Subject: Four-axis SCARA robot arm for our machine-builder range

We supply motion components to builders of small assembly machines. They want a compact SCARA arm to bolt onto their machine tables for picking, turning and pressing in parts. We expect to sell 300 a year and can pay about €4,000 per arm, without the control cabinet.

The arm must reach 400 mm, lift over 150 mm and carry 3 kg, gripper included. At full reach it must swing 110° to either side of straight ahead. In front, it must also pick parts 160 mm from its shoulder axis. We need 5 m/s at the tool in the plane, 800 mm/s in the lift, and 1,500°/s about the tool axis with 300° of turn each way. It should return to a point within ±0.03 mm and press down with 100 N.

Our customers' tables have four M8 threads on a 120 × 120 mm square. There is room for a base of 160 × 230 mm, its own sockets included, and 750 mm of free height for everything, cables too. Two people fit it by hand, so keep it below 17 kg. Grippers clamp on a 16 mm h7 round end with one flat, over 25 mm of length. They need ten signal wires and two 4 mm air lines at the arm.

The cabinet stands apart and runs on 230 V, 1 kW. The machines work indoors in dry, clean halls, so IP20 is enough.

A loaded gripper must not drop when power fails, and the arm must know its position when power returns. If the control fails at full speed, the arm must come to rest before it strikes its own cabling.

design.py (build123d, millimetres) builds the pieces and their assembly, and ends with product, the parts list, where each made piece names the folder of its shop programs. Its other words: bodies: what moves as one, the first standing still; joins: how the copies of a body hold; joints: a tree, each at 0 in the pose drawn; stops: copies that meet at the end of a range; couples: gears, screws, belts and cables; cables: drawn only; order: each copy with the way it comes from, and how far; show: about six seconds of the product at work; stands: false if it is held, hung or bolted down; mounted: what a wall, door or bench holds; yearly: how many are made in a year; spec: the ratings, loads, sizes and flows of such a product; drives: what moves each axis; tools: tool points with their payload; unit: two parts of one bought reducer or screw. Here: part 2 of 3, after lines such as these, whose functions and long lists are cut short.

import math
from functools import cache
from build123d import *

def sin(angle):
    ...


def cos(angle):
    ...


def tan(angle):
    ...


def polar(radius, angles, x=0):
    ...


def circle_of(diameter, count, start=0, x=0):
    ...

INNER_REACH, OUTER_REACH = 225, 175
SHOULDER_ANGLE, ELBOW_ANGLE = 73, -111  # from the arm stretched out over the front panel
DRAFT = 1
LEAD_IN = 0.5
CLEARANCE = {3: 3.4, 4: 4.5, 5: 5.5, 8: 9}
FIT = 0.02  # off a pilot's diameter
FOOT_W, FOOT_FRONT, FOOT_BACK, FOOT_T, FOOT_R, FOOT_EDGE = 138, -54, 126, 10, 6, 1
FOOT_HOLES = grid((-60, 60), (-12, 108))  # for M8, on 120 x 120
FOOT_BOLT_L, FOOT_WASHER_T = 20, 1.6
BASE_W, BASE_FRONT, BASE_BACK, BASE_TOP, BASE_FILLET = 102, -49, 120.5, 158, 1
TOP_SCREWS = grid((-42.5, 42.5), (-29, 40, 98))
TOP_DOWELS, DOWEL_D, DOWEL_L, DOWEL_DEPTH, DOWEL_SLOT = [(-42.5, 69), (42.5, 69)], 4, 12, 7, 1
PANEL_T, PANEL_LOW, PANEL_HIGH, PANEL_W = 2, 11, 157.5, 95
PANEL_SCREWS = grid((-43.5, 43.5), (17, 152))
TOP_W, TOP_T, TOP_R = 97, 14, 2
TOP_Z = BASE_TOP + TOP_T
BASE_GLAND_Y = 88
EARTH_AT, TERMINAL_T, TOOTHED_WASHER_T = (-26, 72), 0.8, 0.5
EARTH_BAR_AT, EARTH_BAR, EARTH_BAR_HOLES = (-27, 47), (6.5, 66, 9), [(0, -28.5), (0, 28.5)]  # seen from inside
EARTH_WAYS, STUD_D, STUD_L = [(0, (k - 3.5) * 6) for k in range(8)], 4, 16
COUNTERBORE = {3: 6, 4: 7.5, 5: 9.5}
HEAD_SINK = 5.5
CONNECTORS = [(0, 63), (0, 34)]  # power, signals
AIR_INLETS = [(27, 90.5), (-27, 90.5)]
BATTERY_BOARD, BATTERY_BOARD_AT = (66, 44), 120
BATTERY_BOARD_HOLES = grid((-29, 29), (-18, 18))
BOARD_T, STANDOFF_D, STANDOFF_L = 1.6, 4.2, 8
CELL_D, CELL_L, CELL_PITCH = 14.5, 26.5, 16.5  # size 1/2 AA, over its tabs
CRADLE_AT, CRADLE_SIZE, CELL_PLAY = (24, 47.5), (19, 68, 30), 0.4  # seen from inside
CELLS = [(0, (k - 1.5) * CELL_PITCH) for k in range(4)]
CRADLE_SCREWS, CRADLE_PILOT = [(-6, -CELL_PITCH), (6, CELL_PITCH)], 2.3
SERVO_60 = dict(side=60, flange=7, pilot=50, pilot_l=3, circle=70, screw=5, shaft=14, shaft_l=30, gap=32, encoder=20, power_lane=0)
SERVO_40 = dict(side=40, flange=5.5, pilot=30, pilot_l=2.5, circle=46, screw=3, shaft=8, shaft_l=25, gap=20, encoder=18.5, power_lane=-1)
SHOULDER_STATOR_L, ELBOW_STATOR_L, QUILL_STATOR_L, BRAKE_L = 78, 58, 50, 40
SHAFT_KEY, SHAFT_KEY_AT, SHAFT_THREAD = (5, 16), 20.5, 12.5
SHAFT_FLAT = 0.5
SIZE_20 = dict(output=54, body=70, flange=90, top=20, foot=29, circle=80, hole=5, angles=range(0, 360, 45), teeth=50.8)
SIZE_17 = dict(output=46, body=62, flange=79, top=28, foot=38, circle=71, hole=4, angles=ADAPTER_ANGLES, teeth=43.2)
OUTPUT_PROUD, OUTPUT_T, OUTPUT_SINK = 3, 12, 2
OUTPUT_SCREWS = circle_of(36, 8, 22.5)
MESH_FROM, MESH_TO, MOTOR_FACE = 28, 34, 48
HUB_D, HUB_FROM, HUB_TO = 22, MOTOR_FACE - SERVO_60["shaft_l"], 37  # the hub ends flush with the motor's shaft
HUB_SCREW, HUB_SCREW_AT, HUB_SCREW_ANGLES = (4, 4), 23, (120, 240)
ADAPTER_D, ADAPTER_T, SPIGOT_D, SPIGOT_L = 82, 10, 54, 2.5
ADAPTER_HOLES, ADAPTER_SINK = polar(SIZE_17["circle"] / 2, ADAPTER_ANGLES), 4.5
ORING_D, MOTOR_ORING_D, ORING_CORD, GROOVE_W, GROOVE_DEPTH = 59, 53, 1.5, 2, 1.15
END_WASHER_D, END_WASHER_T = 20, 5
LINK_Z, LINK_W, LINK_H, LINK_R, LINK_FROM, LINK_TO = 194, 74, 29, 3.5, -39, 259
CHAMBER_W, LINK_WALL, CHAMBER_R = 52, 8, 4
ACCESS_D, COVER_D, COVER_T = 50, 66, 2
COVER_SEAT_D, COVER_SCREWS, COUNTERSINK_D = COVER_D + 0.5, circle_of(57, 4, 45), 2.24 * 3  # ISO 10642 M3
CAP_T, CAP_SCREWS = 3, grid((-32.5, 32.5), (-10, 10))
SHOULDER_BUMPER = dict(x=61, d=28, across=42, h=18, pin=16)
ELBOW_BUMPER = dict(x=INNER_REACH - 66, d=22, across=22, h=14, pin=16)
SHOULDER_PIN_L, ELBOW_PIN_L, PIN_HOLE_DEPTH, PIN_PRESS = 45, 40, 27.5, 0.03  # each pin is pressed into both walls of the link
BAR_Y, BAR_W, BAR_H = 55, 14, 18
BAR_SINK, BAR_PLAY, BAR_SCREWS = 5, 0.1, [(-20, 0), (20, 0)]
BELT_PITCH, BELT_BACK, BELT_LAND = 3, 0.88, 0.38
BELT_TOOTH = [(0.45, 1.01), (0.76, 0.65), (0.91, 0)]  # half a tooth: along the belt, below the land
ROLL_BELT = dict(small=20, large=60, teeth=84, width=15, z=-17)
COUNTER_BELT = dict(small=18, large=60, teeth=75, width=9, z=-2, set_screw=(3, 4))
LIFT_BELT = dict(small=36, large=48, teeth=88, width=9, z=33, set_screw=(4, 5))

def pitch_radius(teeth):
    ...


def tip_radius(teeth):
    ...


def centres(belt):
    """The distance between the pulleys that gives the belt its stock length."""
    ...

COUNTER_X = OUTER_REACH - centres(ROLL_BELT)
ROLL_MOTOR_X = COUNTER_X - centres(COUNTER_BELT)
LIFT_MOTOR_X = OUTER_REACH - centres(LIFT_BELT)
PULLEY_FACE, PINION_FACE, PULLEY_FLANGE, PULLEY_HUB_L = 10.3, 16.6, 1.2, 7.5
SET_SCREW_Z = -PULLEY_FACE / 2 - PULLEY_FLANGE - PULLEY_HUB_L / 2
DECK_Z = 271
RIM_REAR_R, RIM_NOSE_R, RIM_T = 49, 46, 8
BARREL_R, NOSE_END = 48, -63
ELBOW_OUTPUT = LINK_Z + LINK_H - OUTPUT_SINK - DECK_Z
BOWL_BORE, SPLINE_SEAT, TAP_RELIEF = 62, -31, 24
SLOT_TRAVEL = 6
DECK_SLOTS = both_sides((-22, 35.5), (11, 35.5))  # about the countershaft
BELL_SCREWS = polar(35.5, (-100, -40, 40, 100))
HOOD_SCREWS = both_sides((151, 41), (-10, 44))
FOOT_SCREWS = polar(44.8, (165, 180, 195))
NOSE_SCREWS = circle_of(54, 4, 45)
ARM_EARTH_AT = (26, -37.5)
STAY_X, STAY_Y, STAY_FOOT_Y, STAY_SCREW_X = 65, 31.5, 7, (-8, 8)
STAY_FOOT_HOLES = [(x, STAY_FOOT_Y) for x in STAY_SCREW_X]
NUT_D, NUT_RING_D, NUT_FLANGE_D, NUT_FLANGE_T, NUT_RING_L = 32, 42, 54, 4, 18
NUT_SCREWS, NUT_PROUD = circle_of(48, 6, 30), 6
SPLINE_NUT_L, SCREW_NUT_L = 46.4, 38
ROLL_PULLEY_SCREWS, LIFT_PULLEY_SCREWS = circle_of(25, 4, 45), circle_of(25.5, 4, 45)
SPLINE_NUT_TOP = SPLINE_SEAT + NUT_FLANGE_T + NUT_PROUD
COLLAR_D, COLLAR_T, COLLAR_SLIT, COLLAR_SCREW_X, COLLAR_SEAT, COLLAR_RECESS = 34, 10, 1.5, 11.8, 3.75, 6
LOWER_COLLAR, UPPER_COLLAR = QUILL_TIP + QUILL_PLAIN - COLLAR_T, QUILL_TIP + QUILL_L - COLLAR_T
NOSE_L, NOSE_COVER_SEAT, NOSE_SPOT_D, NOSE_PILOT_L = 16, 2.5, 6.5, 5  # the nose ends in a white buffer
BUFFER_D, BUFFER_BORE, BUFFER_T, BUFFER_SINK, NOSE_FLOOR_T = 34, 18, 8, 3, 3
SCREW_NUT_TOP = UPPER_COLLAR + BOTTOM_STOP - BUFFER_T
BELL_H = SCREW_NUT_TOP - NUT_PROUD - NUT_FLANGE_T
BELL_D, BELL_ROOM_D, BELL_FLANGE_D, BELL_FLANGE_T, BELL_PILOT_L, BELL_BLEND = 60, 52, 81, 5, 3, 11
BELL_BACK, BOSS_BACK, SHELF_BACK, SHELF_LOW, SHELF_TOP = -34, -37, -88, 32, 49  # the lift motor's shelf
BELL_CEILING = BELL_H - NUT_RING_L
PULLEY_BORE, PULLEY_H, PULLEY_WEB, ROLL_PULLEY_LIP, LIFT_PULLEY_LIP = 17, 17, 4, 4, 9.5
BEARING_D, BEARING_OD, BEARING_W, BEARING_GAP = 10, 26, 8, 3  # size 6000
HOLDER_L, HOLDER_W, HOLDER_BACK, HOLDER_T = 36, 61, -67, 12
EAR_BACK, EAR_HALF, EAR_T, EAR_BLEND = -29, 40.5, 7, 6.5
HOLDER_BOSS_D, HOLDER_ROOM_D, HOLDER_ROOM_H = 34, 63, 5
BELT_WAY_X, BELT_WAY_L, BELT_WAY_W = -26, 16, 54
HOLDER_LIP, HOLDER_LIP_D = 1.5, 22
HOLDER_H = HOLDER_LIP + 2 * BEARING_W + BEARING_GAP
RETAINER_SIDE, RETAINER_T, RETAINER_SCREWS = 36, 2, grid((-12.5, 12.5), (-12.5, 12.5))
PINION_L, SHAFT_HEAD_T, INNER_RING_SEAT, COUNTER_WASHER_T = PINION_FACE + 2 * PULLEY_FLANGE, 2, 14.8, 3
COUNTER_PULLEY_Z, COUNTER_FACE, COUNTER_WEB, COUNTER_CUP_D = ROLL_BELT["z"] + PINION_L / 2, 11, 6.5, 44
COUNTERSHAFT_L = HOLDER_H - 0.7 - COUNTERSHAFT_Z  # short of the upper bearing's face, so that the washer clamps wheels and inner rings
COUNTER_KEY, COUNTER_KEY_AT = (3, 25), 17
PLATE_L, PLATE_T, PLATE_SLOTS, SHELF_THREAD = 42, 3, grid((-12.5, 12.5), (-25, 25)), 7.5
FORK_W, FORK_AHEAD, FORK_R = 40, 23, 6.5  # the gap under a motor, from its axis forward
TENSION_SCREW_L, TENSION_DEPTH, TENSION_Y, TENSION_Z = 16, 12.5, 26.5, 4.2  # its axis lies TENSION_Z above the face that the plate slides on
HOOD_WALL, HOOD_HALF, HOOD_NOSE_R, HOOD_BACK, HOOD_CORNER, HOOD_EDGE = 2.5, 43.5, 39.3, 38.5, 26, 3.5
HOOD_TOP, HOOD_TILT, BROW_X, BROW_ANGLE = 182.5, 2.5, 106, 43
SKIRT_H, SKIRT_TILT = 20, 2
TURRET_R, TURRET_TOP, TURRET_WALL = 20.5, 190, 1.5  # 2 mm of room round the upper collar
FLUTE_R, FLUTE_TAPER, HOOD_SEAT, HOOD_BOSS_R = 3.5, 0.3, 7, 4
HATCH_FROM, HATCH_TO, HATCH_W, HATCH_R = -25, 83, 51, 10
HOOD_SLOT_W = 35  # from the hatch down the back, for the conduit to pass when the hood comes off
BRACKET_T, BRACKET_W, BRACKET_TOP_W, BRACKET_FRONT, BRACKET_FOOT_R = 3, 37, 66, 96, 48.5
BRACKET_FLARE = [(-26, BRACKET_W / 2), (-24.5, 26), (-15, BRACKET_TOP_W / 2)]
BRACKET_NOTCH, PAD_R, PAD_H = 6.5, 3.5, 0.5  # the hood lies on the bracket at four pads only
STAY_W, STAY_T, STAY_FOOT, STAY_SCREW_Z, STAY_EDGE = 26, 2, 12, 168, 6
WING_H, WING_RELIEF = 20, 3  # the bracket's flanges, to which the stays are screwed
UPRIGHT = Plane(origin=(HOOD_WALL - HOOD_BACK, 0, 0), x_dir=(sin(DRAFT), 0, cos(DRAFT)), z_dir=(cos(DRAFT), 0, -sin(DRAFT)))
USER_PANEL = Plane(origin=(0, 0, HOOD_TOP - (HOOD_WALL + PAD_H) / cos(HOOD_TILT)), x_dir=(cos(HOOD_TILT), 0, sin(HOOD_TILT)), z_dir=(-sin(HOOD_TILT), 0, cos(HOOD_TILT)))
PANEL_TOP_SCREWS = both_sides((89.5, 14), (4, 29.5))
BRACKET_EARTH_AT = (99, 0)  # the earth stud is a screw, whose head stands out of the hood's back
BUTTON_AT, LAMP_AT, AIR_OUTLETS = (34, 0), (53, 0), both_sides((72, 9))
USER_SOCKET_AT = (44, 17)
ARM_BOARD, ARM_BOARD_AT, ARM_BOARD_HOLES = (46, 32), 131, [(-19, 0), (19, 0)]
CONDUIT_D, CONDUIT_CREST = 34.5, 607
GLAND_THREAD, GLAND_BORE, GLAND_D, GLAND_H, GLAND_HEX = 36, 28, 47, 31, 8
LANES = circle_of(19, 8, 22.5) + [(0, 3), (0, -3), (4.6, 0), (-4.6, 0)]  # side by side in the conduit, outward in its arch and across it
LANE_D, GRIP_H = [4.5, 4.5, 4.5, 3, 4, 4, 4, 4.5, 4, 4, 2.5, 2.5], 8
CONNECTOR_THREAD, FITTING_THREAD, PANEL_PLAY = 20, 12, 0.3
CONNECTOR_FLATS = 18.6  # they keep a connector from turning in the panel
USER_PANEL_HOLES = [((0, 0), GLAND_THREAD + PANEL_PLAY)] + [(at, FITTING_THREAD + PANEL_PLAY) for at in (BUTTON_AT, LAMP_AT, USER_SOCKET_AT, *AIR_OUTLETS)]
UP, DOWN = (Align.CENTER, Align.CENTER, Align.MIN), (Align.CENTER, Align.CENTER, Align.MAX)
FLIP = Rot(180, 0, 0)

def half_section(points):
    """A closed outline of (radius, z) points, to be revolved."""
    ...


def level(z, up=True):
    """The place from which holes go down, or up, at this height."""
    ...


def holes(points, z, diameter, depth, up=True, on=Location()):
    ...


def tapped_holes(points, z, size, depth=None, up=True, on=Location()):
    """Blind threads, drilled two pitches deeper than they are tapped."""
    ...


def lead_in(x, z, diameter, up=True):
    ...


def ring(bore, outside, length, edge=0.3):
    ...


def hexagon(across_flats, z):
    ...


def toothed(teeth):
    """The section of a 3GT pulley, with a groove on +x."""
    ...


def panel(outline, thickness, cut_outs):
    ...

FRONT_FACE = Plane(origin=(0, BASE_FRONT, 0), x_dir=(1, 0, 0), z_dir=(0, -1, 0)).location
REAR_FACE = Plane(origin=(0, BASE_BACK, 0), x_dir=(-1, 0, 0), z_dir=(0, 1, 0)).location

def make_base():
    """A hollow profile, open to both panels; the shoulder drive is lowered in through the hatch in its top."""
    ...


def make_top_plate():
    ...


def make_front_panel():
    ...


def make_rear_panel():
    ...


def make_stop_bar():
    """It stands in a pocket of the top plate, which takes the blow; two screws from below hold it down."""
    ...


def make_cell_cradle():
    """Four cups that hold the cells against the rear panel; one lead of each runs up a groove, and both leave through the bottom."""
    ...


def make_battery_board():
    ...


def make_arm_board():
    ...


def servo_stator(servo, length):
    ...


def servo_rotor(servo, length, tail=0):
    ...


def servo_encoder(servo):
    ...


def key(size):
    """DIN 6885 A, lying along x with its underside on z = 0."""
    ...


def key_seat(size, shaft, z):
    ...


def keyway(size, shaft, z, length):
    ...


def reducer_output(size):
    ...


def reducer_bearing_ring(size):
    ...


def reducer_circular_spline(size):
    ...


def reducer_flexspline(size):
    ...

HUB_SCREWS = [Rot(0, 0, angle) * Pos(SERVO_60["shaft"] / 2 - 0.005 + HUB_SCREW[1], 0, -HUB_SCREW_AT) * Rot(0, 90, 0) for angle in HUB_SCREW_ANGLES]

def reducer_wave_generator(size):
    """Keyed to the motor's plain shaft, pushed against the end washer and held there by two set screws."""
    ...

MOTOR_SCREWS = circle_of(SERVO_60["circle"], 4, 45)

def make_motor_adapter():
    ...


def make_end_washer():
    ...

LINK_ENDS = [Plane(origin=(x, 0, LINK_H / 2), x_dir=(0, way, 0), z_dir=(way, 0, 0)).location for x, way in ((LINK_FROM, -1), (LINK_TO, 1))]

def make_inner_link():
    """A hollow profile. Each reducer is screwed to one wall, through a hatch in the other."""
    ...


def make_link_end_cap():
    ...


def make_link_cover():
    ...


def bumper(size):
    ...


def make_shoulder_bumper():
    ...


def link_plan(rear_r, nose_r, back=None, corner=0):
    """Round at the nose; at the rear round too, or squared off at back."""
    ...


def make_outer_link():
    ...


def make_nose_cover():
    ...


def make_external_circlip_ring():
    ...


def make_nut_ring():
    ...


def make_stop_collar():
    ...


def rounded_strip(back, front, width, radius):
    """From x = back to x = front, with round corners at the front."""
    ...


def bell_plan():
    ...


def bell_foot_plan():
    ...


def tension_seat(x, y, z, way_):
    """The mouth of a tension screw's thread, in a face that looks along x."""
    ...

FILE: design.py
SHELF_MOTOR_X = LIFT_MOTOR_X - OUTER_REACH
SHELF_SCREWS, SHELF_TENSION = [(SHELF_MOTOR_X + x, y) for x, y in PLATE_SLOTS], tension_seat(BOSS_BACK, 0, SHELF_TOP, -1)


def make_screw_nut_bracket():
    """A bell, open at the back, that centres the screw nut over the spline nut; its forked shelf carries the lift motor."""
    with BuildPart() as bell:
        extrude(bell_plan(), BELL_H)
        extrude(bell_foot_plan(), BELL_FLANGE_T)
        Cylinder((BOWL_BORE - FIT) / 2, BELL_PILOT_L, align=DOWN)
        chamfer(bell.edges().group_by(Axis.Z)[0], LEAD_IN)
        for x, z, height in ((BELL_BACK, 0, SHELF_LOW), (BOSS_BACK, SHELF_TOP, BELL_H)):
            with Locations((x, 0, z)):
                Box(-SHELF_BACK, BELL_FLANGE_D, height, align=(Align.MAX, Align.CENTER, Align.MIN), mode=Mode.SUBTRACT)
        room = rounded_strip(SHELF_BACK, BELL_ROOM_D / 2, BELL_ROOM_D, BELL_ROOM_D / 2)
        extrude(Pos(0, 0, -BELL_PILOT_L) * room, BELL_PILOT_L + BELL_CEILING, mode=Mode.SUBTRACT)
        extrude(rounded_strip(SHELF_BACK, SHELF_MOTOR_X + FORK_AHEAD, FORK_W, FORK_R), SHELF_TOP, mode=Mode.SUBTRACT)
        holes([(0, 0)], BELL_H, NUT_RING_D, NUT_RING_L)
        lead_in(0, BELL_H, NUT_RING_D)
        holes(BELL_SCREWS, BELL_FLANGE_T, CLEARANCE[4], BELL_FLANGE_T)
        tapped_holes(NUT_SCREWS, BELL_H, 3)
        tapped_holes(SHELF_SCREWS, SHELF_TOP, 4, SHELF_THREAD)
        tapped_holes([(0, 0)], 0, 4, TENSION_DEPTH, on=SHELF_TENSION)
    return bell.part


# ================================================================ pulleys, countershaft and belts
def quill_pulley(teeth, lip, screws):
    """Its lip, from z = 0, centres it on the end of a nut. It has no flanges, and slides into its belt."""
    with BuildPart() as pulley:
        extrude(toothed(teeth), PULLEY_H)
        holes([(0, 0)], PULLEY_H, PULLEY_BORE, PULLEY_H)
        holes([(0, 0)], 0, NUT_D, lip, up=False)
        lead_in(0, 0, NUT_D, up=False)
        holes(screws, PULLEY_H, CLEARANCE[3], PULLEY_H)
        holes(screws, PULLEY_H, COUNTERBORE[3], PULLEY_H - lip - PULLEY_WEB)
    return pulley.part


ROLL_PULLEY = (ROLL_BELT["large"], ROLL_PULLEY_LIP, ROLL_PULLEY_SCREWS)
LIFT_PULLEY = (LIFT_BELT["large"], LIFT_PULLEY_LIP, LIFT_PULLEY_SCREWS)


def make_roll_pulley():
    return quill_pulley(*ROLL_PULLEY)


def make_lift_pulley():
    return quill_pulley(*LIFT_PULLEY)


COUNTER_HUB_H = HOLDER_LIP - COUNTER_PULLEY_Z


def make_counter_pulley():
    """A shallow cup, whose rim runs round the lower bearing's boss."""
    with BuildPart() as pulley:
        extrude(toothed(COUNTER_BELT["large"]), COUNTER_FACE)
        holes([(0, 0)], COUNTER_FACE, COUNTER_CUP_D, COUNTER_FACE - COUNTER_WEB)
        Cylinder(INNER_RING_SEAT / 2, COUNTER_HUB_H, align=UP)
        holes([(0, 0)], COUNTER_HUB_H, BEARING_D, COUNTER_HUB_H)
        lead_in(0, 0, BEARING_D, up=False)
        keyway(COUNTER_KEY, BEARING_D, 0, COUNTER_HUB_H)
    return pulley.part


JOURNAL_D = BEARING_D - 0.01


def countershaft_outline():
    journal, head, edge = JOURNAL_D / 2, INNER_RING_SEAT / 2, 0.3
    return [(0, 0), (head - edge, 0), (head, edge), (head, SHAFT_HEAD_T), (journal, SHAFT_HEAD_T), (journal, COUNTERSHAFT_L - LEAD_IN), (journal - LEAD_IN, COUNTERSHAFT_L), (0, COUNTERSHAFT_L)]


def make_countershaft():
    with BuildPart() as shaft:
        revolve(half_section(countershaft_outline()), Axis.Z)
        add(key_seat(COUNTER_KEY, BEARING_D, COUNTER_KEY_AT) * key(COUNTER_KEY), mode=Mode.SUBTRACT)
        tapped_holes([(0, 0)], COUNTERSHAFT_L, 4)
    return shaft.part


HOLDER_MOTOR_X = ROLL_MOTOR_X - COUNTER_X
HOLDER_PLATE_SCREWS = [(HOLDER_MOTOR_X + x, y) for x, y in PLATE_SLOTS]
HOLDER_TENSION = [tension_seat(way_ * HOLDER_L / 2, way_ * TENSION_Y, HOLDER_T, way_) for way_ in (-1, 1)]  # against the roll motor's plate, and against the bell


def holder_foot_plan():
    with BuildSketch() as foot:
        with Locations((HOLDER_L / 2, 0)):
            Rectangle(HOLDER_L / 2 - HOLDER_BACK, HOLDER_W, align=(Align.MAX, Align.CENTER))
            Rectangle(HOLDER_L / 2 - EAR_BACK, 2 * EAR_HALF, align=(Align.MAX, Align.CENTER))
        fillet(foot.vertices().filter_by(lambda v: math.dist((v.X, abs(v.Y)), (EAR_BACK, HOLDER_W / 2)) < 0.01), EAR_BLEND)
    return foot.sketch


def make_countershaft_holder():
    """It carries the countershaft and the roll motor, so that it slides for the roll belt without touching the counter belt."""
    with BuildPart() as holder:
        extrude(holder_foot_plan(), EAR_T)
        with Locations((HOLDER_L / 2, 0)):
            Box(HOLDER_L / 2 - HOLDER_BACK, HOLDER_W, HOLDER_T, align=(Align.MAX, Align.CENTER, Align.MIN))
        Box(HOLDER_L, HOLDER_W, HOLDER_H, align=UP)
        with BuildSketch():
            Circle(HOLDER_ROOM_D / 2)
            Circle(HOLDER_BOSS_D / 2, mode=Mode.SUBTRACT)
            with Locations((BELT_WAY_X, 0)):
                RectangleRounded(BELT_WAY_L, BELT_WAY_W, FORK_R)
        extrude(amount=HOLDER_ROOM_H, mode=Mode.SUBTRACT)
        extrude(rounded_strip(HOLDER_BACK, HOLDER_MOTOR_X + FORK_AHEAD, FORK_W, FORK_R), HOLDER_T, mode=Mode.SUBTRACT)
        holes([(0, 0)], HOLDER_H, BEARING_OD, HOLDER_H - HOLDER_LIP)
        holes([(0, 0)], HOLDER_H, HOLDER_LIP_D, HOLDER_H)
        lead_in(0, HOLDER_H, BEARING_OD)
        with BuildSketch():
            with Locations(*DECK_SLOTS):
                SlotCenterToCenter(SLOT_TRAVEL, CLEARANCE[4])
        extrude(amount=EAR_T, mode=Mode.SUBTRACT)
        tapped_holes(RETAINER_SCREWS, HOLDER_H, 4)
        tapped_holes(HOLDER_PLATE_SCREWS, HOLDER_T, 4, SHELF_THREAD)
        for seat in HOLDER_TENSION:
            tapped_holes([(0, 0)], 0, 4, TENSION_DEPTH, on=seat)
    return holder.part


INNER_SPACER, OUTER_SPACER = (BEARING_D + 0.1, INNER_RING_SEAT, BEARING_GAP), (HOLDER_LIP_D, BEARING_OD - 0.2, BEARING_GAP)


def counter_washer_outline():
    bore, r, t, edge = CLEARANCE[4] / 2, INNER_RING_SEAT / 2, COUNTER_WASHER_T, 0.3
    return [(bore, 0), (r - edge, 0), (r, edge), (r, t - edge), (r - edge, t), (bore, t)]


def make_countershaft_washer():
    with BuildPart() as washer:
        revolve(half_section(counter_washer_outline()), Axis.Z)
    return washer.part


def make_inner_spacer():
    return ring(*INNER_SPACER)


def make_outer_spacer():
    return ring(*OUTER_SPACER)


def make_bearing_retainer():
    with BuildSketch() as outline:
        RectangleRounded(RETAINER_SIDE, RETAINER_SIDE, 5)
    return panel(outline.sketch, RETAINER_T, [(RETAINER_SCREWS, CLEARANCE[4]), ([(0, 0)], HOLDER_LIP_D)])


QUILL_MOTOR_SCREWS = circle_of(SERVO_40["circle"], 4, 45)


def motor_plate_outline():
    with BuildSketch() as outline:
        RectangleRounded(PLATE_L, HOLDER_W, 2)
        Circle(SERVO_40["pilot"] / 2 + 0.15, mode=Mode.SUBTRACT)
        with Locations(*PLATE_SLOTS):
            SlotCenterToCenter(SLOT_TRAVEL, CLEARANCE[4], mode=Mode.SUBTRACT)
    return outline.sketch


def make_motor_plate():
    """It slides under the lift or the roll motor; a tension screw's head bears on its front edge."""
    return panel(motor_plate_outline(), PLATE_T, [(QUILL_MOTOR_SCREWS, SERVO_40["screw"])])


def hub_radius(teeth):
    return min(tip_radius(teeth) - 0.7, 10)


def flanged_wheel(teeth, face):
    """The middle of its teeth lies on z = 0."""
    with BuildPart() as wheel:
        extrude(toothed(teeth), face / 2, both=True)
        with Locations((0, 0, -face / 2 - PULLEY_FLANGE), (0, 0, face / 2)):
            Cylinder(tip_radius(teeth) + 2, PULLEY_FLANGE, align=UP)
    return wheel.part


def make_roll_pinion():
    with BuildPart() as pinion:
        add(flanged_wheel(ROLL_BELT["small"], PINION_FACE))
        holes([(0, 0)], PINION_L / 2, BEARING_D, PINION_L)
        keyway(COUNTER_KEY, BEARING_D, -PINION_L / 2, PINION_L)
    return pinion.part


def motor_pulley(belt):
    """A stock pulley, with its hub below."""
    teeth, (size, length), low = belt["small"], belt["set_screw"], -PULLEY_FACE / 2 - PULLEY_FLANGE
    with BuildPart() as pulley:
        add(flanged_wheel(teeth, PULLEY_FACE))
        with Locations((0, 0, low)):
            Cylinder(hub_radius(teeth), PULLEY_HUB_L, align=DOWN)
        holes([(0, 0)], -low, SERVO_40["shaft"], PULLEY_HUB_L - 2 * low)
        for place in set_screw_places(belt):
            holes([(0, 0)], 5, size, 5 + length + 1, on=place)
    return pulley.part


def set_screw_places(belt):
    """One bears on the shaft's flat, the other a quarter turn on."""
    top = SERVO_40["shaft"] / 2 + belt["set_screw"][1]
    return [Rot(0, 0, angle) * Pos(top - flat, 0, SET_SCREW_Z) * Rot(0, 90, 0) for angle, flat in ((0, SHAFT_FLAT), (90, 0.005))]


def belt_lean(belt):
    return math.asin((pitch_radius(belt["small"]) - pitch_radius(belt["large"])) / centres(belt))


def belt_point(belt, s, h):
    """The point s along the pitch line, clockwise from where it leaves the small pulley, and h outside it."""
    small, large, distance, lean = pitch_radius(belt["small"]), pitch_radius(belt["large"]), centres(belt), belt_lean(belt)
    run, wrap, s = distance * math.cos(lean), large * (math.pi - 2 * lean), s % (belt["teeth"] * BELT_PITCH)
    if s < run:
        return (small + h) * math.sin(lean) + s * math.cos(lean), (small + h) * math.cos(lean) - s * math.sin(lean)
    if s < run + wrap:
        turn = math.pi / 2 - lean - (s - run) / large
        return distance + (large + h) * math.cos(turn), (large + h) * math.sin(turn)
    if s < 2 * run + wrap:
        s -= run + wrap
        return distance + (large + h) * math.sin(lean) - s * math.cos(lean), -(large + h) * math.cos(lean) - s * math.sin(lean)
    turn = lean - math.pi / 2 - (s - 2 * run - wrap) / small
    return (small + h) * math.cos(turn), (small + h) * math.sin(turn)


def mesh(belt, pulley):
    """The angle at which a pulley's grooves take the belt's teeth."""
    lean, radius = belt_lean(belt), pitch_radius(belt[pulley])
    along = belt.get("first_tooth", 0) - (centres(belt) * math.cos(lean) if pulley == "large" else 0)
    return math.degrees(math.pi / 2 - lean - along / radius) % (360 / belt[pulley])


# One key clocks pinion and counter pulley, so the counter belt's teeth lie where the roll belt puts them.
COUNTER_BELT["first_tooth"] = math.radians(mesh(COUNTER_BELT, "large") - mesh(ROLL_BELT, "small")) * pitch_radius(COUNTER_BELT["large"])


def timing_belt(belt):
    """The small pulley turns about the origin, the large one further along x."""
    tooth = [(-u, depth) for u, depth in BELT_TOOTH[::-1]] + BELT_TOOTH
    inside = [belt_point(belt, belt.get("first_tooth", 0) + k * BELT_PITCH + u, -BELT_LAND - depth) for k in range(belt["teeth"]) for u, depth in tooth]
    small, large, lean = pitch_radius(belt["small"]) + BELT_BACK, pitch_radius(belt["large"]) + BELT_BACK, belt_lean(belt)
    a, b = (small * math.sin(lean), small * math.cos(lean)), (centres(belt) + large * math.sin(lean), large * math.cos(lean))
    with BuildPart() as loop:
        with BuildLine() as back:
            Line(a, b)
            ThreePointArc(b, (centres(belt) + large, 0), (b[0], -b[1]))
            Line((b[0], -b[1]), (a[0], -a[1]))
            ThreePointArc((a[0], -a[1]), (-small, 0), a)
        extrude(Face(back.wire(), [Wire.make_polygon(inside)]), belt["width"], dir=(0, 0, 1))
    return loop.part


# ================================================================ hood and conduit bracket
def tilted(x, z, angle, inset):
    """A plane through (x, z) that rises toward +x, moved in by inset."""
    return Plane(origin=(x, 0, z), x_dir=(cos(angle), 0, sin(angle)), z_dir=(-sin(angle), 0, cos(angle))).offset(-inset)


def flute_axis(x, y):
    """A flute leans in with the wall."""
    return Pos(x, y, HOOD_SEAT) * Rot(math.copysign(DRAFT, y), 0, 0)


@cache
def hood_body(inset):
    """The hood as a solid (inset 0), or the room inside it (inset HOOD_WALL)."""
    with BuildPart() as body:
        extrude(link_plan(HOOD_HALF - inset, HOOD_NOSE_R - inset, HOOD_BACK - inset, HOOD_CORNER - inset), TURRET_TOP + 10, taper=DRAFT)
        split(bisect_by=tilted(0, HOOD_TOP, HOOD_TILT, inset), keep=Keep.BOTTOM)
        split(bisect_by=tilted(BROW_X, HOOD_TOP + BROW_X * tan(HOOD_TILT), -BROW_ANGLE, inset), keep=Keep.BOTTOM)
        fillet(body.edges().filter_by(lambda e: abs(e.center().Y) < 1 and abs(e.center().X - BROW_X) < 5 and e.center().Z > HOOD_TOP - 10), 12 - inset)
        fillet(body.edges().filter_by(lambda e: e.bounding_box().min.Z > SKIRT_H and abs(e.center().Y) + abs(e.center().X - BROW_X) > 15), HOOD_EDGE - inset)
        with BuildPart() as skirt:
            extrude(link_plan(RIM_REAR_R - inset, RIM_NOSE_R - inset), 2 * SKIRT_H, taper=DRAFT)
            split(bisect_by=tilted(0, SKIRT_H, -SKIRT_TILT, inset), keep=Keep.BOTTOM)
            if not inset:
                fillet(skirt.edges().filter_by(lambda e: e.bounding_box().min.Z > 1), 1.5)
            split(bisect_by=UPRIGHT.offset((inset - HOOD_WALL) * cos(DRAFT)), keep=Keep.TOP)
        with Locations((OUTER_REACH, 0, TURRET_TOP + inset)):
            top = TURRET_R - inset * (TURRET_WALL / HOOD_WALL + tan(DRAFT))
            Cone(top + TURRET_TOP / 2 * tan(DRAFT), top, TURRET_TOP / 2, align=DOWN)
        if not inset:
            fillet(body.edges().group_by(Axis.Z)[-1], 1)
        for x, y in HOOD_SCREWS:
            with Locations(flute_axis(x, y) * Pos(0, 0, -inset)):
                Cone(FLUTE_R + inset, FLUTE_R + inset + TURRET_TOP * tan(FLUTE_TAPER), TURRET_TOP, align=UP, mode=Mode.SUBTRACT)
            with BuildSketch(Plane.XY.offset(HOOD_SEAT - inset)):
                with Locations((x, y + math.copysign(5, y))):
                    SlotCenterToCenter(10, 2 * (FLUTE_R + inset) + 0.3, rotation=90)
            extrude(amount=SKIRT_H - HOOD_SEAT + inset + 2, taper=-DRAFT, mode=Mode.SUBTRACT)
        if inset:
            with Locations(*HOOD_SCREWS):
                Cone(HOOD_BOSS_R, HOOD_BOSS_R + 0.1, HOOD_SEAT, align=UP, mode=Mode.SUBTRACT)
    return body.part


def hood_back_opening():
    """The slot for the conduit, which the bracket shuts from inside, and the notch for the bracket's foot."""
    notch, slot = BRACKET_W / 2 + 0.5, HOOD_SLOT_W / 2
    edge = [(notch + 0.5, 0), (notch, BRACKET_NOTCH), (slot, BRACKET_NOTCH), (slot, TURRET_TOP)]
    with BuildPart() as opening:
        with BuildSketch(Plane.YZ.offset(HATCH_FROM + 1)):
            Polygon(*edge, *[(-y, z) for y, z in edge[::-1]], align=None)
        extrude(amount=-RIM_REAR_R)
    return opening.part


def hood_openings():
    """The hatch over the user panel runs out into the back."""
    with BuildPart() as openings:
        with BuildSketch(USER_PANEL.offset(-1)):
            with Locations(((HATCH_FROM + HATCH_TO) / 2, 0)):
                RectangleRounded(HATCH_TO - HATCH_FROM, HATCH_W, HATCH_R)
        extrude(amount=2 * HOOD_WALL, taper=4)
        add(hood_back_opening())
    return openings.part


def hood_moulding():
    with BuildPart() as moulding:
        add(hood_body(0))
        add(hood_body(HOOD_WALL), mode=Mode.SUBTRACT)
        add(hood_openings(), mode=Mode.SUBTRACT)
        with Locations(*[USER_PANEL.location * Pos(*at) for at in PANEL_TOP_SCREWS]):
            Cone(PAD_R, PAD_R + 2 * PAD_H, 2 * PAD_H, align=UP)
        holes(HOOD_SCREWS, HOOD_SEAT + 1, CLEARANCE[3], HOOD_SEAT + 1)
    return moulding.part


def make_hood():
    with BuildPart() as hood:
        add(hood_moulding())
        holes(PANEL_TOP_SCREWS, 0, CLEARANCE[3], 2 * HOOD_WALL, up=False, on=USER_PANEL.location)
    return hood.part


def bracket_corner(offset):
    """Where the upright meets the user panel: on their outer faces (offset 0) or inner ones, as (x, z)."""
    back, top = HOOD_WALL - HOOD_BACK + offset / cos(DRAFT), USER_PANEL.origin.Z - offset / cos(HOOD_TILT)
    z = (top + back * tan(HOOD_TILT)) / (1 - tan(DRAFT) * tan(HOOD_TILT))
    return back + z * tan(DRAFT), z


ARM_STANDOFFS = [(ARM_BOARD_AT + x, y) for x, y in ARM_BOARD_HOLES]
WING_X = USER_PANEL.to_local_coords(Vector(STAY_X, 0, STAY_SCREW_Z)).X
WING_ROOT = STAY_Y - 2.5 * BRACKET_T  # how near the middle the reliefs reach
WING_FACES = [Plane(origin=(STAY_X, side * STAY_Y, STAY_SCREW_Z), x_dir=(1, 0, 0), z_dir=(0, side, 0)).location for side in (1, -1)]
WING_SCREWS = [(x, 0) for x in STAY_SCREW_X]


def angle_section(plane, legs, t):
    """Sheet bent square on a radius of t; its outer corner lies on the plane's origin, and its legs end at these x and y."""
    (x, y), (u, v) = legs, (math.copysign(t, leg) for leg in legs)
    with BuildSketch() as section:
        Polygon((0, 0), (x, 0), (x, v), (u, v), (u, y), (0, y), align=None)
        for corner, radius in (((0, 0), 2 * t), ((u, v), t)):
            fillet(section.vertices().sort_by_distance((*corner, 0))[0], radius)
    return plane * section.sketch


def make_bracket_stay():
    """Two of them prop the user panel, so that the conduit's pull goes into the deck and not into the hood."""
    with BuildPart() as stay:
        extrude(angle_section(Plane.YZ, (STAY_FOOT, STAY_SCREW_Z + STAY_EDGE), STAY_T), STAY_W / 2, both=True)
        holes(STAY_FOOT_HOLES, STAY_T, CLEARANCE[3], STAY_T)
        holes([(x, STAY_SCREW_Z) for x in STAY_SCREW_X], 0, CLEARANCE[4], STAY_T, on=Plane.XZ.location)
    return stay.part


def make_conduit_bracket():
    t, back = BRACKET_T, HOOD_WALL - HOOD_BACK
    front = [USER_PANEL.from_local_coords((BRACKET_FRONT, 0, z)) for z in (-t, 0)]
    bends = [((back + t / cos(DRAFT), 0), 2 * t), (bracket_corner(t), t), (bracket_corner(0), 2 * t), ((back + t * tan(DRAFT), t), t)]
    with BuildPart() as bracket:
        with BuildSketch(Plane.XZ) as side:
            Polygon((-RIM_REAR_R, 0), bends[0][0], bends[1][0], *[(p.X, p.Z) for p in front], bends[2][0], bends[3][0], (-RIM_REAR_R, t), align=None)
            for corner, radius in bends:
                fillet(side.vertices().sort_by_distance((*corner, 0))[0], radius)
        extrude(amount=BRACKET_TOP_W / 2, both=True)
        with BuildSketch():
            heel = (-math.sqrt(BRACKET_FOOT_R ** 2 - BRACKET_W ** 2 / 4), BRACKET_W / 2)
            edge = [heel, *BRACKET_FLARE, (BRACKET_FRONT + 1, BRACKET_TOP_W / 2)]
            with BuildLine():
                Polyline(*edge, *[(x, -y) for x, y in edge[::-1]])
                ThreePointArc((heel[0], -heel[1]), (-BRACKET_FOOT_R, 0), heel)
            make_face()
        extrude(amount=TURRET_TOP, dir=(0, 0, 1), mode=Mode.INTERSECT)
        for side, face in zip((1, -1), WING_FACES):
            with Locations(USER_PANEL.location * Pos(WING_X, side * (WING_ROOT + STAY_Y / 2))):
                Box(STAY_W + 2 * WING_RELIEF, STAY_Y, t, align=DOWN, mode=Mode.SUBTRACT)
            wing = angle_section(Plane.YZ, (side * (WING_ROOT - STAY_Y), -WING_H), t)
            extrude(USER_PANEL.location * Pos(WING_X, side * STAY_Y) * wing, STAY_W / 2, both=True)
            holes(WING_SCREWS, 0, 4, t, on=face)
        holes(FOOT_SCREWS, t, CLEARANCE[3], t)
        holes([BRACKET_EARTH_AT], t, 4, t, on=UPRIGHT.location)
        holes(ARM_STANDOFFS, t, STANDOFF_D, t, on=UPRIGHT.location)
        holes(PANEL_TOP_SCREWS, 0, 3, t, on=USER_PANEL.location)
        for at, diameter in USER_PANEL_HOLES:
            holes([at], 0, diameter, t, on=USER_PANEL.location)
    return bracket.part


# ================================================================ bought fittings: the panel's face on z = 0
def make_conduit_gland():
    r, thread = GLAND_D / 2, GLAND_THREAD / 2
    with BuildPart() as gland:
        revolve(half_section([(0, -12), (thread, -12), (thread, 0), (r - 1.5, 0), (r - 1.5, 2), (r - 4, 2), (r - 4, GLAND_HEX), (r - 1, GLAND_HEX), (r, GLAND_HEX + 1),
                              (r, GLAND_H - 4), (r - 3, GLAND_H), (0, GLAND_H)]), Axis.Z)
        extrude(hexagon(GLAND_D - 7, 2), GLAND_HEX - 3)
        with Locations(*[(x, y, GLAND_HEX + 3) for x, y in circle_of(GLAND_D + 2.5, 16)]):
            Cylinder(2.5, GLAND_H, align=UP, mode=Mode.SUBTRACT)
        holes([(0, 0)], GLAND_H, GLAND_BORE, GLAND_H + 12)
        holes([(0, 0)], GLAND_H, CONDUIT_D + 0.3, GLAND_H - GLAND_HEX - 4)
    return gland.part


def make_cable_grip():
    """The gland's rubber insert, as squeezed on the cables."""
    with BuildSketch() as outline:
        Circle(GLAND_BORE / 2)
    return panel(outline.sketch, GRIP_H, [([at], d) for at, d in zip(LANES, LANE_D)])


def lock_nut(thread, across_flats, height):
    with BuildPart() as nut:
        extrude(hexagon(across_flats, 0), height)
        holes([(0, 0)], height, thread, height)
    return nut.part


CONNECTOR_IN, FITTING_IN = 14, 12


def make_rear_connector():
    thread = CONNECTOR_THREAD / 2
    with BuildPart() as connector:
        revolve(half_section([(0, -CONNECTOR_IN), (8, -CONNECTOR_IN), (8, -9), (thread, -9), (thread, 0), (10.5, 0), (10.5, 12), (12, 12), (12, 22), (8, 30), (6, 30), (6, 18), (0, 18)]), Axis.Z)
        with Locations(*[(side * (CONNECTOR_FLATS + thread) / 2, 0) for side in (-1, 1)]):
            Box(thread, 2 * thread, CONNECTOR_IN, align=DOWN, mode=Mode.SUBTRACT)
        extrude(hexagon(24, 0), 4)
        extrude(hexagon(24, 13), 9)
    return connector.part


def panel_fitting(head, bore=0):
    """An M12 barrel under a turned head."""
    with BuildPart() as fitting:
        revolve(half_section([(bore, -FITTING_IN), (FITTING_THREAD / 2, -FITTING_IN), (FITTING_THREAD / 2, 0), *head]), Axis.Z)
    return fitting.part


def make_air_union():
    with BuildPart() as union:
        add(panel_fitting([(6, 0.1), (6, 10), (3.5, 10), (3.5, 11.5), (5, 11.5), (5, 13), (2, 13)], 2))
        extrude(hexagon(14, 0), 5)
        holes([(0, 0)], 13, 4, 13 + FITTING_IN)
    return union.part


def make_status_lamp():
    return panel_fitting([(7, 0), (7, 2), (6, 2), (6, 5), (4.5, 6.5), (0, 7)])


def make_brake_button():
    return panel_fitting([(7, 0), (7, 3), (5, 3), (5, 6), (4, 7), (0, 7)])


def make_user_socket():
    return panel_fitting([(7.5, 0), (7.5, 3), (5.5, 3), (5.5, -4), (0, -4)])


def make_cell():
    with BuildPart() as cell:
        Cylinder(CELL_D / 2, CELL_L, align=UP)
        chamfer(cell.edges().filter_by(GeomType.CIRCLE), LEAD_IN)
    return cell.part

def make_earth_terminal():
    with BuildPart() as terminal:
        with BuildSketch():
            Circle(4)
            with Locations((6, 0)):
                Rectangle(12, 4)
            Circle(2.15, mode=Mode.SUBTRACT)
        extrude(amount=TERMINAL_T)
        with Locations((11, 0, 2)):
            Cylinder(2, 8, rotation=(0, 90, 0))
    return terminal.part


def make_earth_bar():
    """Eight ways across it, each under its own screw."""
    width, _, height = EARTH_BAR
    with BuildPart() as bar:
        Box(*EARTH_BAR, align=UP)
        with Locations(*[(x, y, height) for x, y in EARTH_WAYS]):
            Cylinder(2.6, 4, align=UP)
        with Locations(*[(x, y, height / 2) for x, y in EARTH_WAYS]):
            Cylinder(2, width, rotation=(0, 90, 0), mode=Mode.SUBTRACT)
        holes(EARTH_BAR_HOLES, height, CLEARANCE[4], height)
    return bar.part


def torus_seal(bore):
    with BuildPart() as o_ring:
        Torus((bore + ORING_CORD) / 2, ORING_CORD / 2)
    return o_ring.part


def pin(diameter, length):
    with BuildPart() as part:
        Cylinder(diameter / 2, length, align=UP)
        chamfer(part.edges().filter_by(GeomType.CIRCLE), 0.1 * diameter)
    return part.part


def make_earth_bar_stud():
    """Self-clinching, with its head flush in the sheet's far face."""
    with BuildPart() as part:
        Cylinder(STUD_D / 2, STUD_L, align=UP)
        chamfer(part.edges().group_by(Axis.Z)[-1], 0.12 * STUD_D)
    return part.part


def plain_ring(bore, outside, length):
    with BuildPart() as part:
        Cylinder(outside / 2, length, align=UP)
        holes([(0, 0)], length, bore, length)
    return part.part


@cache
def screw(size, length, button=False):
    """ISO 4762 socket cap screw, or ISO 7380 button head."""
    r, tip = size / 2, 0.12 * size
    key_size = {3: 2, 4: 2.5, 5: 3}[size] if button else {3: 2.5, 4: 3, 5: 4, 8: 6}[size]
    head, height = (0.95 * size, 0.55 * size) if button else ({3: 5.5, 4: 7, 5: 8.5, 8: 13}[size] / 2, size)
    with BuildPart() as part:
        with BuildSketch(Plane.XZ):
            with BuildLine():
                rim = (head, height * (0.15 if button else 0.9))
                crown = (0.4 * size if button else head - 0.1 * size, height)
                Polyline(crown, (0, height), (0, -length), (r - tip, -length), (r, tip - length), (r, 0), (head, 0), rim)
                if button:
                    RadiusArc(rim, crown, -1.1 * size)
                else:
                    Line(rim, crown)
            make_face()
        revolve(axis=Axis.Z)
        extrude(hexagon(key_size, height), -0.55 * height, mode=Mode.SUBTRACT)
    return part.part


@cache
def set_screw(size, length):
    with BuildPart() as part:
        Cylinder(size / 2, length, align=DOWN)
        chamfer(part.edges().group_by(Axis.Z)[0], 0.12 * size)
        extrude(hexagon(size / 2, 0), -size / 2, mode=Mode.SUBTRACT)
    return part.part


TENSION_HEAD_H = 2.8


def make_tension_screw():
    """ISO 4017 M4, turned by a spanner from the side."""
    with BuildPart() as part:
        Cylinder(2, TENSION_SCREW_L, align=DOWN)
        chamfer(part.edges().group_by(Axis.Z)[0], 0.48)
        extrude(hexagon(7, 0), TENSION_HEAD_H)
    return part.part


def make_countersunk_screw():
    head = COUNTERSINK_D / 2
    with BuildPart() as part:
        revolve(half_section([(0, -8), (1.2, -8), (1.5, -7.7), (1.5, 1.5 - head), (head, 0), (0, 0)]), Axis.Z)
        extrude(hexagon(2, 0), -1.1, mode=Mode.SUBTRACT)
    return part.part


def make_tapping_screw():
    with BuildPart() as part:
        revolve(half_section([(0, -9.5), (1.45, -7.5), (1.45, 0), (2.8, 0), (2.8, 1.1), (1.6, 2.2), (0, 2.2)]), Axis.Z)
    return part.part


# ================================================================ where everything stands
TABLE = Pos(0, 0, FOOT_BOLT_L - FOOT_WASHER_T - FOOT_T)  # the table itself is left out, and the tips of the bolts in it lie on z = 0
FRONT, REAR = TABLE * FRONT_FACE, TABLE * REAR_FACE
TOP_PLATE, STOP_BAR = TABLE * Pos(0, 0, BASE_TOP), TABLE * Pos(0, BAR_Y, TOP_Z - BAR_SINK)
INNER = TABLE * Pos(0, 0, LINK_Z) * Rot(0, 0, SHOULDER_ANGLE - 90)
OUTER = INNER * Pos(INNER_REACH, 0, DECK_Z - LINK_Z) * Rot(0, 0, ELBOW_ANGLE)
NOSE = OUTER * Pos(OUTER_REACH, 0)
SHOULDER_UNIT = TABLE * Pos(0, 0, LINK_Z + OUTPUT_SINK)
SHOULDER_MOTOR = SHOULDER_UNIT * Pos(0, 0, -MOTOR_FACE) * Rot(0, 0, 90)
SHOULDER_OUTPUT = INNER * Pos(0, 0, OUTPUT_SINK)
ELBOW_UNIT = OUTER * Pos(0, 0, ELBOW_OUTPUT) * FLIP
ELBOW_MOTOR = ELBOW_UNIT * Pos(0, 0, -MOTOR_FACE) * Rot(0, 0, -90)
ELBOW_OUTPUT_AT = INNER * Pos(INNER_REACH, 0, LINK_H - OUTPUT_SINK) * FLIP
HATCHES = [INNER * Pos(0, 0, LINK_H - COVER_T), INNER * Pos(INNER_REACH, 0, COVER_T) * FLIP]
SHOULDER_BUMPER_AT, ELBOW_BUMPER_AT = INNER * Pos(SHOULDER_BUMPER["x"], 0) * FLIP, INNER * Pos(ELBOW_BUMPER["x"], 0, LINK_H)
ADAPTER_SEAT = Pos(0, 0, ADAPTER_T - MOTOR_FACE)
ROLLED, SCREWED = NOSE * Rot(0, 0, mesh(ROLL_BELT, "large")), NOSE * Rot(0, 0, mesh(LIFT_BELT, "large"))
ROLL_PULLEY_AT = ROLLED * Pos(0, 0, SPLINE_NUT_TOP - ROLL_PULLEY_LIP)
LIFT_PULLEY_AT = SCREWED * Pos(0, 0, SCREW_NUT_TOP - SCREW_NUT_L + LIFT_PULLEY_LIP) * FLIP
COLLARS = [ROLLED * Pos(0, 0, LOWER_COLLAR) * Rot(0, 0, 110), ROLLED * Pos(0, 0, UPPER_COLLAR + COLLAR_T) * Rot(0, 0, 20) * FLIP]
HOLDER = OUTER * Pos(COUNTER_X, 0)
COUNTERSHAFT = HOLDER * Rot(0, 0, mesh(ROLL_BELT, "small"))
BEARINGS = [HOLDER * Pos(0, 0, HOLDER_LIP + k * (BEARING_W + BEARING_GAP)) for k in range(2)]
PLATES = [OUTER * Pos(ROLL_MOTOR_X, 0, HOLDER_T), OUTER * Pos(LIFT_MOTOR_X, 0, SHELF_TOP)]
ROLL_MOTOR, LIFT_MOTOR = (plate * Pos(0, 0, PLATE_T) * FLIP * Rot(0, 0, 180) for plate in PLATES)
ROLL_SHAFT, LIFT_SHAFT = OUTER * Pos(ROLL_MOTOR_X, 0) * Rot(0, 0, mesh(COUNTER_BELT, "small")), OUTER * Pos(LIFT_MOTOR_X, 0) * Rot(0, 0, mesh(LIFT_BELT, "small"))
ROLL_PINION, LIFT_PINION = ROLL_SHAFT * Pos(0, 0, COUNTER_BELT["z"]) * FLIP, LIFT_SHAFT * Pos(0, 0, LIFT_BELT["z"]) * FLIP
TOP_PANEL, BACK_WALL = OUTER * USER_PANEL.location, OUTER * UPRIGHT.location
INSIDE_REAR = REAR * Rot(0, 180, 0)
BATTERY_BOARD_PLACE = INSIDE_REAR * Pos(0, BATTERY_BOARD_AT, STANDOFF_L - PANEL_T)
ARM_BOARD_PLACE = BACK_WALL * Pos(ARM_BOARD_AT, 0, STANDOFF_L)
CRADLE = INSIDE_REAR * Pos(*CRADLE_AT)
EARTHS = [TOP_PLATE * Pos(*EARTH_AT) * FLIP * Rot(0, 0, -90), OUTER * Pos(*ARM_EARTH_AT) * Rot(0, 0, 180), BACK_WALL * Pos(*BRACKET_EARTH_AT, BRACKET_T) * Rot(0, 0, 90)]
EARTH_BAR_PLACE = INSIDE_REAR * Pos(*EARTH_BAR_AT, TOOTHED_WASHER_T)
STAYS = [OUTER * Pos(STAY_X, side * STAY_Y) * Rot(0, 0, 90 - 90 * side) for side in (1, -1)]
GLANDS = [TOP_PLATE * Pos(0, BASE_GLAND_Y, TOP_T), TOP_PANEL]
SPAN = Vector(OUTER.position.X, OUTER.position.Y - BASE_GLAND_Y)
ARCH = TABLE * Plane(origin=(0, BASE_GLAND_Y, 0), x_dir=SPAN.normalized(), z_dir=(0, 0, 1)).location
ARCH_END = TOP_PANEL * Rot(0, 0, math.degrees(math.atan2(SPAN.Y, SPAN.X)) - (SHOULDER_ANGLE - 90 + ELBOW_ANGLE))
WASHER_T = 0.8


def spots(on, points, z=0, up=True):
    return [on * Pos(x, y) * level(z, up) for x, y in points]


SLOT_SCREWS = spots(HOLDER, DECK_SLOTS, EAR_T) + [at for plate in PLATES for at in spots(plate, PLATE_SLOTS, PLATE_T)]
# One tension screw a belt: counter, roll, lift. Each spans a gap, from its thread to what its head bears on.
TENSION_SEATS = [HOLDER * HOLDER_TENSION[0], HOLDER * HOLDER_TENSION[1], NOSE * SHELF_TENSION]
TENSION_GAPS = [-HOLDER_MOTOR_X - (HOLDER_L + PLATE_L) / 2, OUTER_REACH + BELL_BACK - COUNTER_X - HOLDER_L / 2, BOSS_BACK - SHELF_MOTOR_X - PLATE_L / 2]
TOP_FITTINGS = [BUTTON_AT, LAMP_AT, USER_SOCKET_AT, *AIR_OUTLETS]

if __name__ == "__main__":
    adapter, end_washer, o_ring, shaft_key = make_motor_adapter(), make_end_washer(), torus_seal(ORING_D), key(SHAFT_KEY)
    gland, air_union, connector, standoff = make_conduit_gland(), make_air_union(), make_rear_connector(), plain_ring(3, STANDOFF_D, STANDOFF_L)
    end_cap, link_cover, collar, nut_ring = make_link_end_cap(), make_link_cover(), make_stop_collar(), make_nut_ring()
    quill_stator, quill_encoder, joint_encoder = servo_stator(SERVO_40, QUILL_STATOR_L), servo_encoder(SERVO_40), servo_encoder(SERVO_60)
    dowel, cell, tapping_screw, circlip = pin(DOWEL_D, DOWEL_L), make_cell(), make_tapping_screw(), make_external_circlip_ring()
    motor_plate, tension_screw, stay, buffer = make_motor_plate(), make_tension_screw(), make_bracket_stay(), plain_ring(BUFFER_BORE, BUFFER_D, BUFFER_T)
    inner_ring, outer_ring = plain_ring(BEARING_D, 15.1, BEARING_W), ring(15.2, BEARING_OD, BEARING_W)
    foot_washer, slot_washer, fitting_nut, connector_nut = plain_ring(8.4, 16, FOOT_WASHER_T), plain_ring(4.3, 9, WASHER_T), lock_nut(FITTING_THREAD, 15, 2.5), lock_nut(CONNECTOR_THREAD, 24, 3)
    m4_nut, motor_o_ring, cable_grip = lock_nut(4, 7, 3.2), torus_seal(MOTOR_ORING_D), make_cable_grip()
    stud, terminal, toothed_washer, cover_screw = make_earth_bar_stud(), make_earth_terminal(), plain_ring(4.3, 8, TOOTHED_WASHER_T), make_countersunk_screw()
    assembly = Compound(children=[
        TABLE * make_base(),  # Base-1
        *[at * foot_washer for at in spots(TABLE, FOOT_HOLES, FOOT_T)],  # Foot washer
        *[at * screw(8, FOOT_BOLT_L) for at in spots(TABLE, FOOT_HOLES, FOOT_T + FOOT_WASHER_T)],  # Foot bolt
        *[at * dowel for at in spots(TOP_PLATE, TOP_DOWELS, -DOWEL_L / 2)],  # Dowel
        TOP_PLATE * make_top_plate(),  # Top plate-1
        *[at * screw(5, 16) for at in spots(TOP_PLATE, TOP_SCREWS, TOP_T - HEAD_SINK)],  # Top plate screw
        STOP_BAR * make_stop_bar(),  # Stop bar-1
        *[at * screw(8, 20) for at in spots(STOP_BAR, BAR_SCREWS, BAR_SINK - TOP_T, False)],  # Stop bar screw
        *[at * toothed_washer for at in EARTHS + spots(EARTH_BAR_PLACE, EARTH_BAR_HOLES, -TOOTHED_WASHER_T)],  # Earth washer
        *[at * Pos(0, 0, TOOTHED_WASHER_T) * terminal for at in EARTHS],  # Earth terminal
        *[at * Pos(0, 0, TOOTHED_WASHER_T + TERMINAL_T) * screw(4, 8, True) for at in EARTHS[:2]],  # Earth screw
        EARTHS[2] * level(-BRACKET_T, False) * screw(4, 10),  # Earth stud-1
        *[at * stud for at in spots(INSIDE_REAR * Pos(*EARTH_BAR_AT), EARTH_BAR_HOLES, -PANEL_T)],  # Earth bar stud
        EARTH_BAR_PLACE * make_earth_bar(),  # Earth bar-1
        *[at * m4_nut for at in spots(EARTH_BAR_PLACE, EARTH_BAR_HOLES, EARTH_BAR[2]) + [EARTHS[2] * Pos(0, 0, TOOTHED_WASHER_T + TERMINAL_T)]],  # Earth nut
        FRONT * make_front_panel(),  # Front panel-1
        REAR * make_rear_panel(),  # Rear panel-1
        *[at * screw(4, 8, True) for face in (FRONT, REAR) for at in spots(face, PANEL_SCREWS, PANEL_T)],  # Panel screw
        REAR * Pos(*CONNECTORS[0], PANEL_T) * connector,  # Power connector-1
        REAR * Pos(*CONNECTORS[1], PANEL_T) * connector,  # Signal connector-1
        *[at * connector_nut for at in spots(REAR, CONNECTORS, up=False)],  # Connector nut
        *[at * air_union for at in spots(REAR, AIR_INLETS, PANEL_T) + spots(TOP_PANEL, AIR_OUTLETS)],  # Air union
        *[at * fitting_nut for at in spots(REAR, AIR_INLETS, up=False) + spots(TOP_PANEL, TOP_FITTINGS, -BRACKET_T, False)],  # Fitting nut
        *[at * standoff for at in spots(BATTERY_BOARD_PLACE, BATTERY_BOARD_HOLES, -STANDOFF_L) + spots(BACK_WALL, ARM_STANDOFFS)],  # Standoff
        BATTERY_BOARD_PLACE * make_battery_board(),  # Battery board-1
        ARM_BOARD_PLACE * make_arm_board(),  # Arm board-1
        *[at * screw(3, 6, True) for at in spots(BATTERY_BOARD_PLACE, BATTERY_BOARD_HOLES, BOARD_T) + spots(ARM_BOARD_PLACE, ARM_BOARD_HOLES, BOARD_T)],  # Board screw
        CRADLE * make_cell_cradle(),  # Cell cradle-1
        *[at * tapping_screw for at in spots(CRADLE, CRADLE_SCREWS, -PANEL_T, False)],  # Cradle screw
        *[at * cell for at in spots(CRADLE, CELLS)],  # Encoder cell
        *[at * gland for at in GLANDS],  # Conduit gland
        *[at * cable_grip for at in (ARCH * Pos(0, 0, TOP_Z + GRIP_H) * Rot(0, 180, 0), ARCH_END)],  # Cable grip
        TOP_PANEL * level(-BRACKET_T, False) * lock_nut(GLAND_THREAD, 46, 5),  # Gland nut-1

        SHOULDER_UNIT * reducer_circular_spline(SIZE_20),  # Shoulder circular spline-1
        SHOULDER_UNIT * reducer_bearing_ring(SIZE_20),  # Shoulder bearing ring-1
        SHOULDER_OUTPUT * reducer_output(SIZE_20),  # Shoulder output flange-1
        SHOULDER_OUTPUT * reducer_flexspline(SIZE_20),  # Shoulder flexspline-1
        SHOULDER_MOTOR * Pos(0, 0, MOTOR_FACE) * reducer_wave_generator(SIZE_20),  # Shoulder wave generator-1
        *[at * screw(5, 16) for at in spots(SHOULDER_UNIT, polar(SIZE_20["circle"] / 2, SIZE_20["angles"]), -SIZE_20["top"])],  # Shoulder reducer screw
        SHOULDER_MOTOR * servo_stator(SERVO_60, SHOULDER_STATOR_L),  # Shoulder stator-1
        SHOULDER_MOTOR * servo_rotor(SERVO_60, SHOULDER_STATOR_L),  # Shoulder rotor-1
        SHOULDER_MOTOR * Pos(0, 0, -SHOULDER_STATOR_L) * joint_encoder,  # Shoulder encoder-1
        *[at * screw(4, 12) for at in spots(SHOULDER_UNIT * ADAPTER_SEAT, ADAPTER_HOLES, ADAPTER_SINK - ADAPTER_T, False)],  # Shoulder adapter screw
        ELBOW_UNIT * reducer_circular_spline(SIZE_17),  # Elbow circular spline-1
        ELBOW_UNIT * reducer_bearing_ring(SIZE_17),  # Elbow bearing ring-1
        ELBOW_OUTPUT_AT * reducer_output(SIZE_17),  # Elbow output flange-1
        ELBOW_OUTPUT_AT * reducer_flexspline(SIZE_17),  # Elbow flexspline-1
        ELBOW_MOTOR * Pos(0, 0, MOTOR_FACE) * reducer_wave_generator(SIZE_17),  # Elbow wave generator-1
        *[at * screw(4, 25) for at in spots(ELBOW_UNIT * ADAPTER_SEAT, ADAPTER_HOLES, ADAPTER_SINK - ADAPTER_T, False)],  # Elbow reducer screw
        ELBOW_MOTOR * servo_stator(SERVO_60, ELBOW_STATOR_L),  # Elbow stator-1
        ELBOW_MOTOR * servo_rotor(SERVO_60, ELBOW_STATOR_L),  # Elbow rotor-1
        ELBOW_MOTOR * Pos(0, 0, -ELBOW_STATOR_L) * joint_encoder,  # Elbow encoder-1
        *[unit * ADAPTER_SEAT * adapter for unit in (SHOULDER_UNIT, ELBOW_UNIT)],  # Motor adapter
        *[unit * ADAPTER_SEAT * Pos(0, 0, -GROOVE_DEPTH / 2) * o_ring for unit in (SHOULDER_UNIT, ELBOW_UNIT)],  # O-ring
        SHOULDER_UNIT * Pos(0, 0, GROOVE_DEPTH / 2 - SIZE_20["foot"]) * o_ring,  # O-ring-3
        *[motor * Pos(0, 0, GROOVE_DEPTH / 2) * motor_o_ring for motor in (SHOULDER_MOTOR, ELBOW_MOTOR)],  # Motor O-ring
        *[at * screw(5, 16) for motor in (SHOULDER_MOTOR, ELBOW_MOTOR) for at in spots(motor, MOTOR_SCREWS, -SERVO_60["flange"], False)],  # Motor screw
        *[motor * key_seat(SHAFT_KEY, SERVO_60["shaft"], SHAFT_KEY_AT) * shaft_key for motor in (SHOULDER_MOTOR, ELBOW_MOTOR)],  # Motor key
        *[unit * Pos(0, 0, -HUB_FROM) * end_washer for unit in (SHOULDER_UNIT, ELBOW_UNIT)],  # End washer
        *[unit * Pos(0, 0, END_WASHER_T - HUB_FROM) * screw(5, 16, True) for unit in (SHOULDER_UNIT, ELBOW_UNIT)],  # End screw with thread lock
        *[motor * Pos(0, 0, MOTOR_FACE) * at * set_screw(*HUB_SCREW) for motor in (SHOULDER_MOTOR, ELBOW_MOTOR) for at in HUB_SCREWS],  # Hub set screw

        INNER * make_inner_link(),  # Inner link-1
        *[at * screw(5, 12) for output in (SHOULDER_OUTPUT, ELBOW_OUTPUT_AT) for at in spots(output, OUTPUT_SCREWS, LINK_WALL - OUTPUT_SINK)],  # Output screw
        *[at * link_cover for at in HATCHES],  # Link cover
        *[at * cover_screw for hatch in HATCHES for at in spots(hatch, COVER_SCREWS, COVER_T)],  # Cover screw
        *[INNER * end * end_cap for end in LINK_ENDS],  # Link end cap
        *[at * screw(3, 8, True) for end in LINK_ENDS for at in spots(INNER * end, CAP_SCREWS, CAP_T)],  # End cap screw
        SHOULDER_BUMPER_AT * make_shoulder_bumper(),  # Shoulder bumper-1
        SHOULDER_BUMPER_AT * Pos(0, 0, SHOULDER_BUMPER["h"] - SHOULDER_PIN_L) * pin(SHOULDER_BUMPER["pin"], SHOULDER_PIN_L),  # Shoulder stop pin-1
        ELBOW_BUMPER_AT * bumper(ELBOW_BUMPER),  # Elbow bumper-1
        ELBOW_BUMPER_AT * Pos(0, 0, ELBOW_BUMPER["h"] - ELBOW_PIN_L) * pin(ELBOW_BUMPER["pin"], ELBOW_PIN_L),  # Elbow stop pin-1

        OUTER * make_outer_link(),  # Outer link-1
        NOSE * Pos(0, 0, NOSE_END) * make_nose_cover(),  # Nose cover-1
        *[at * screw(3, 8) for at in spots(NOSE, NOSE_SCREWS, NOSE_END - NOSE_COVER_SEAT, False)],  # Nose screw
        NOSE * Pos(0, 0, SPLINE_SEAT) * nut_ring,  # Spline nut bearing ring-1
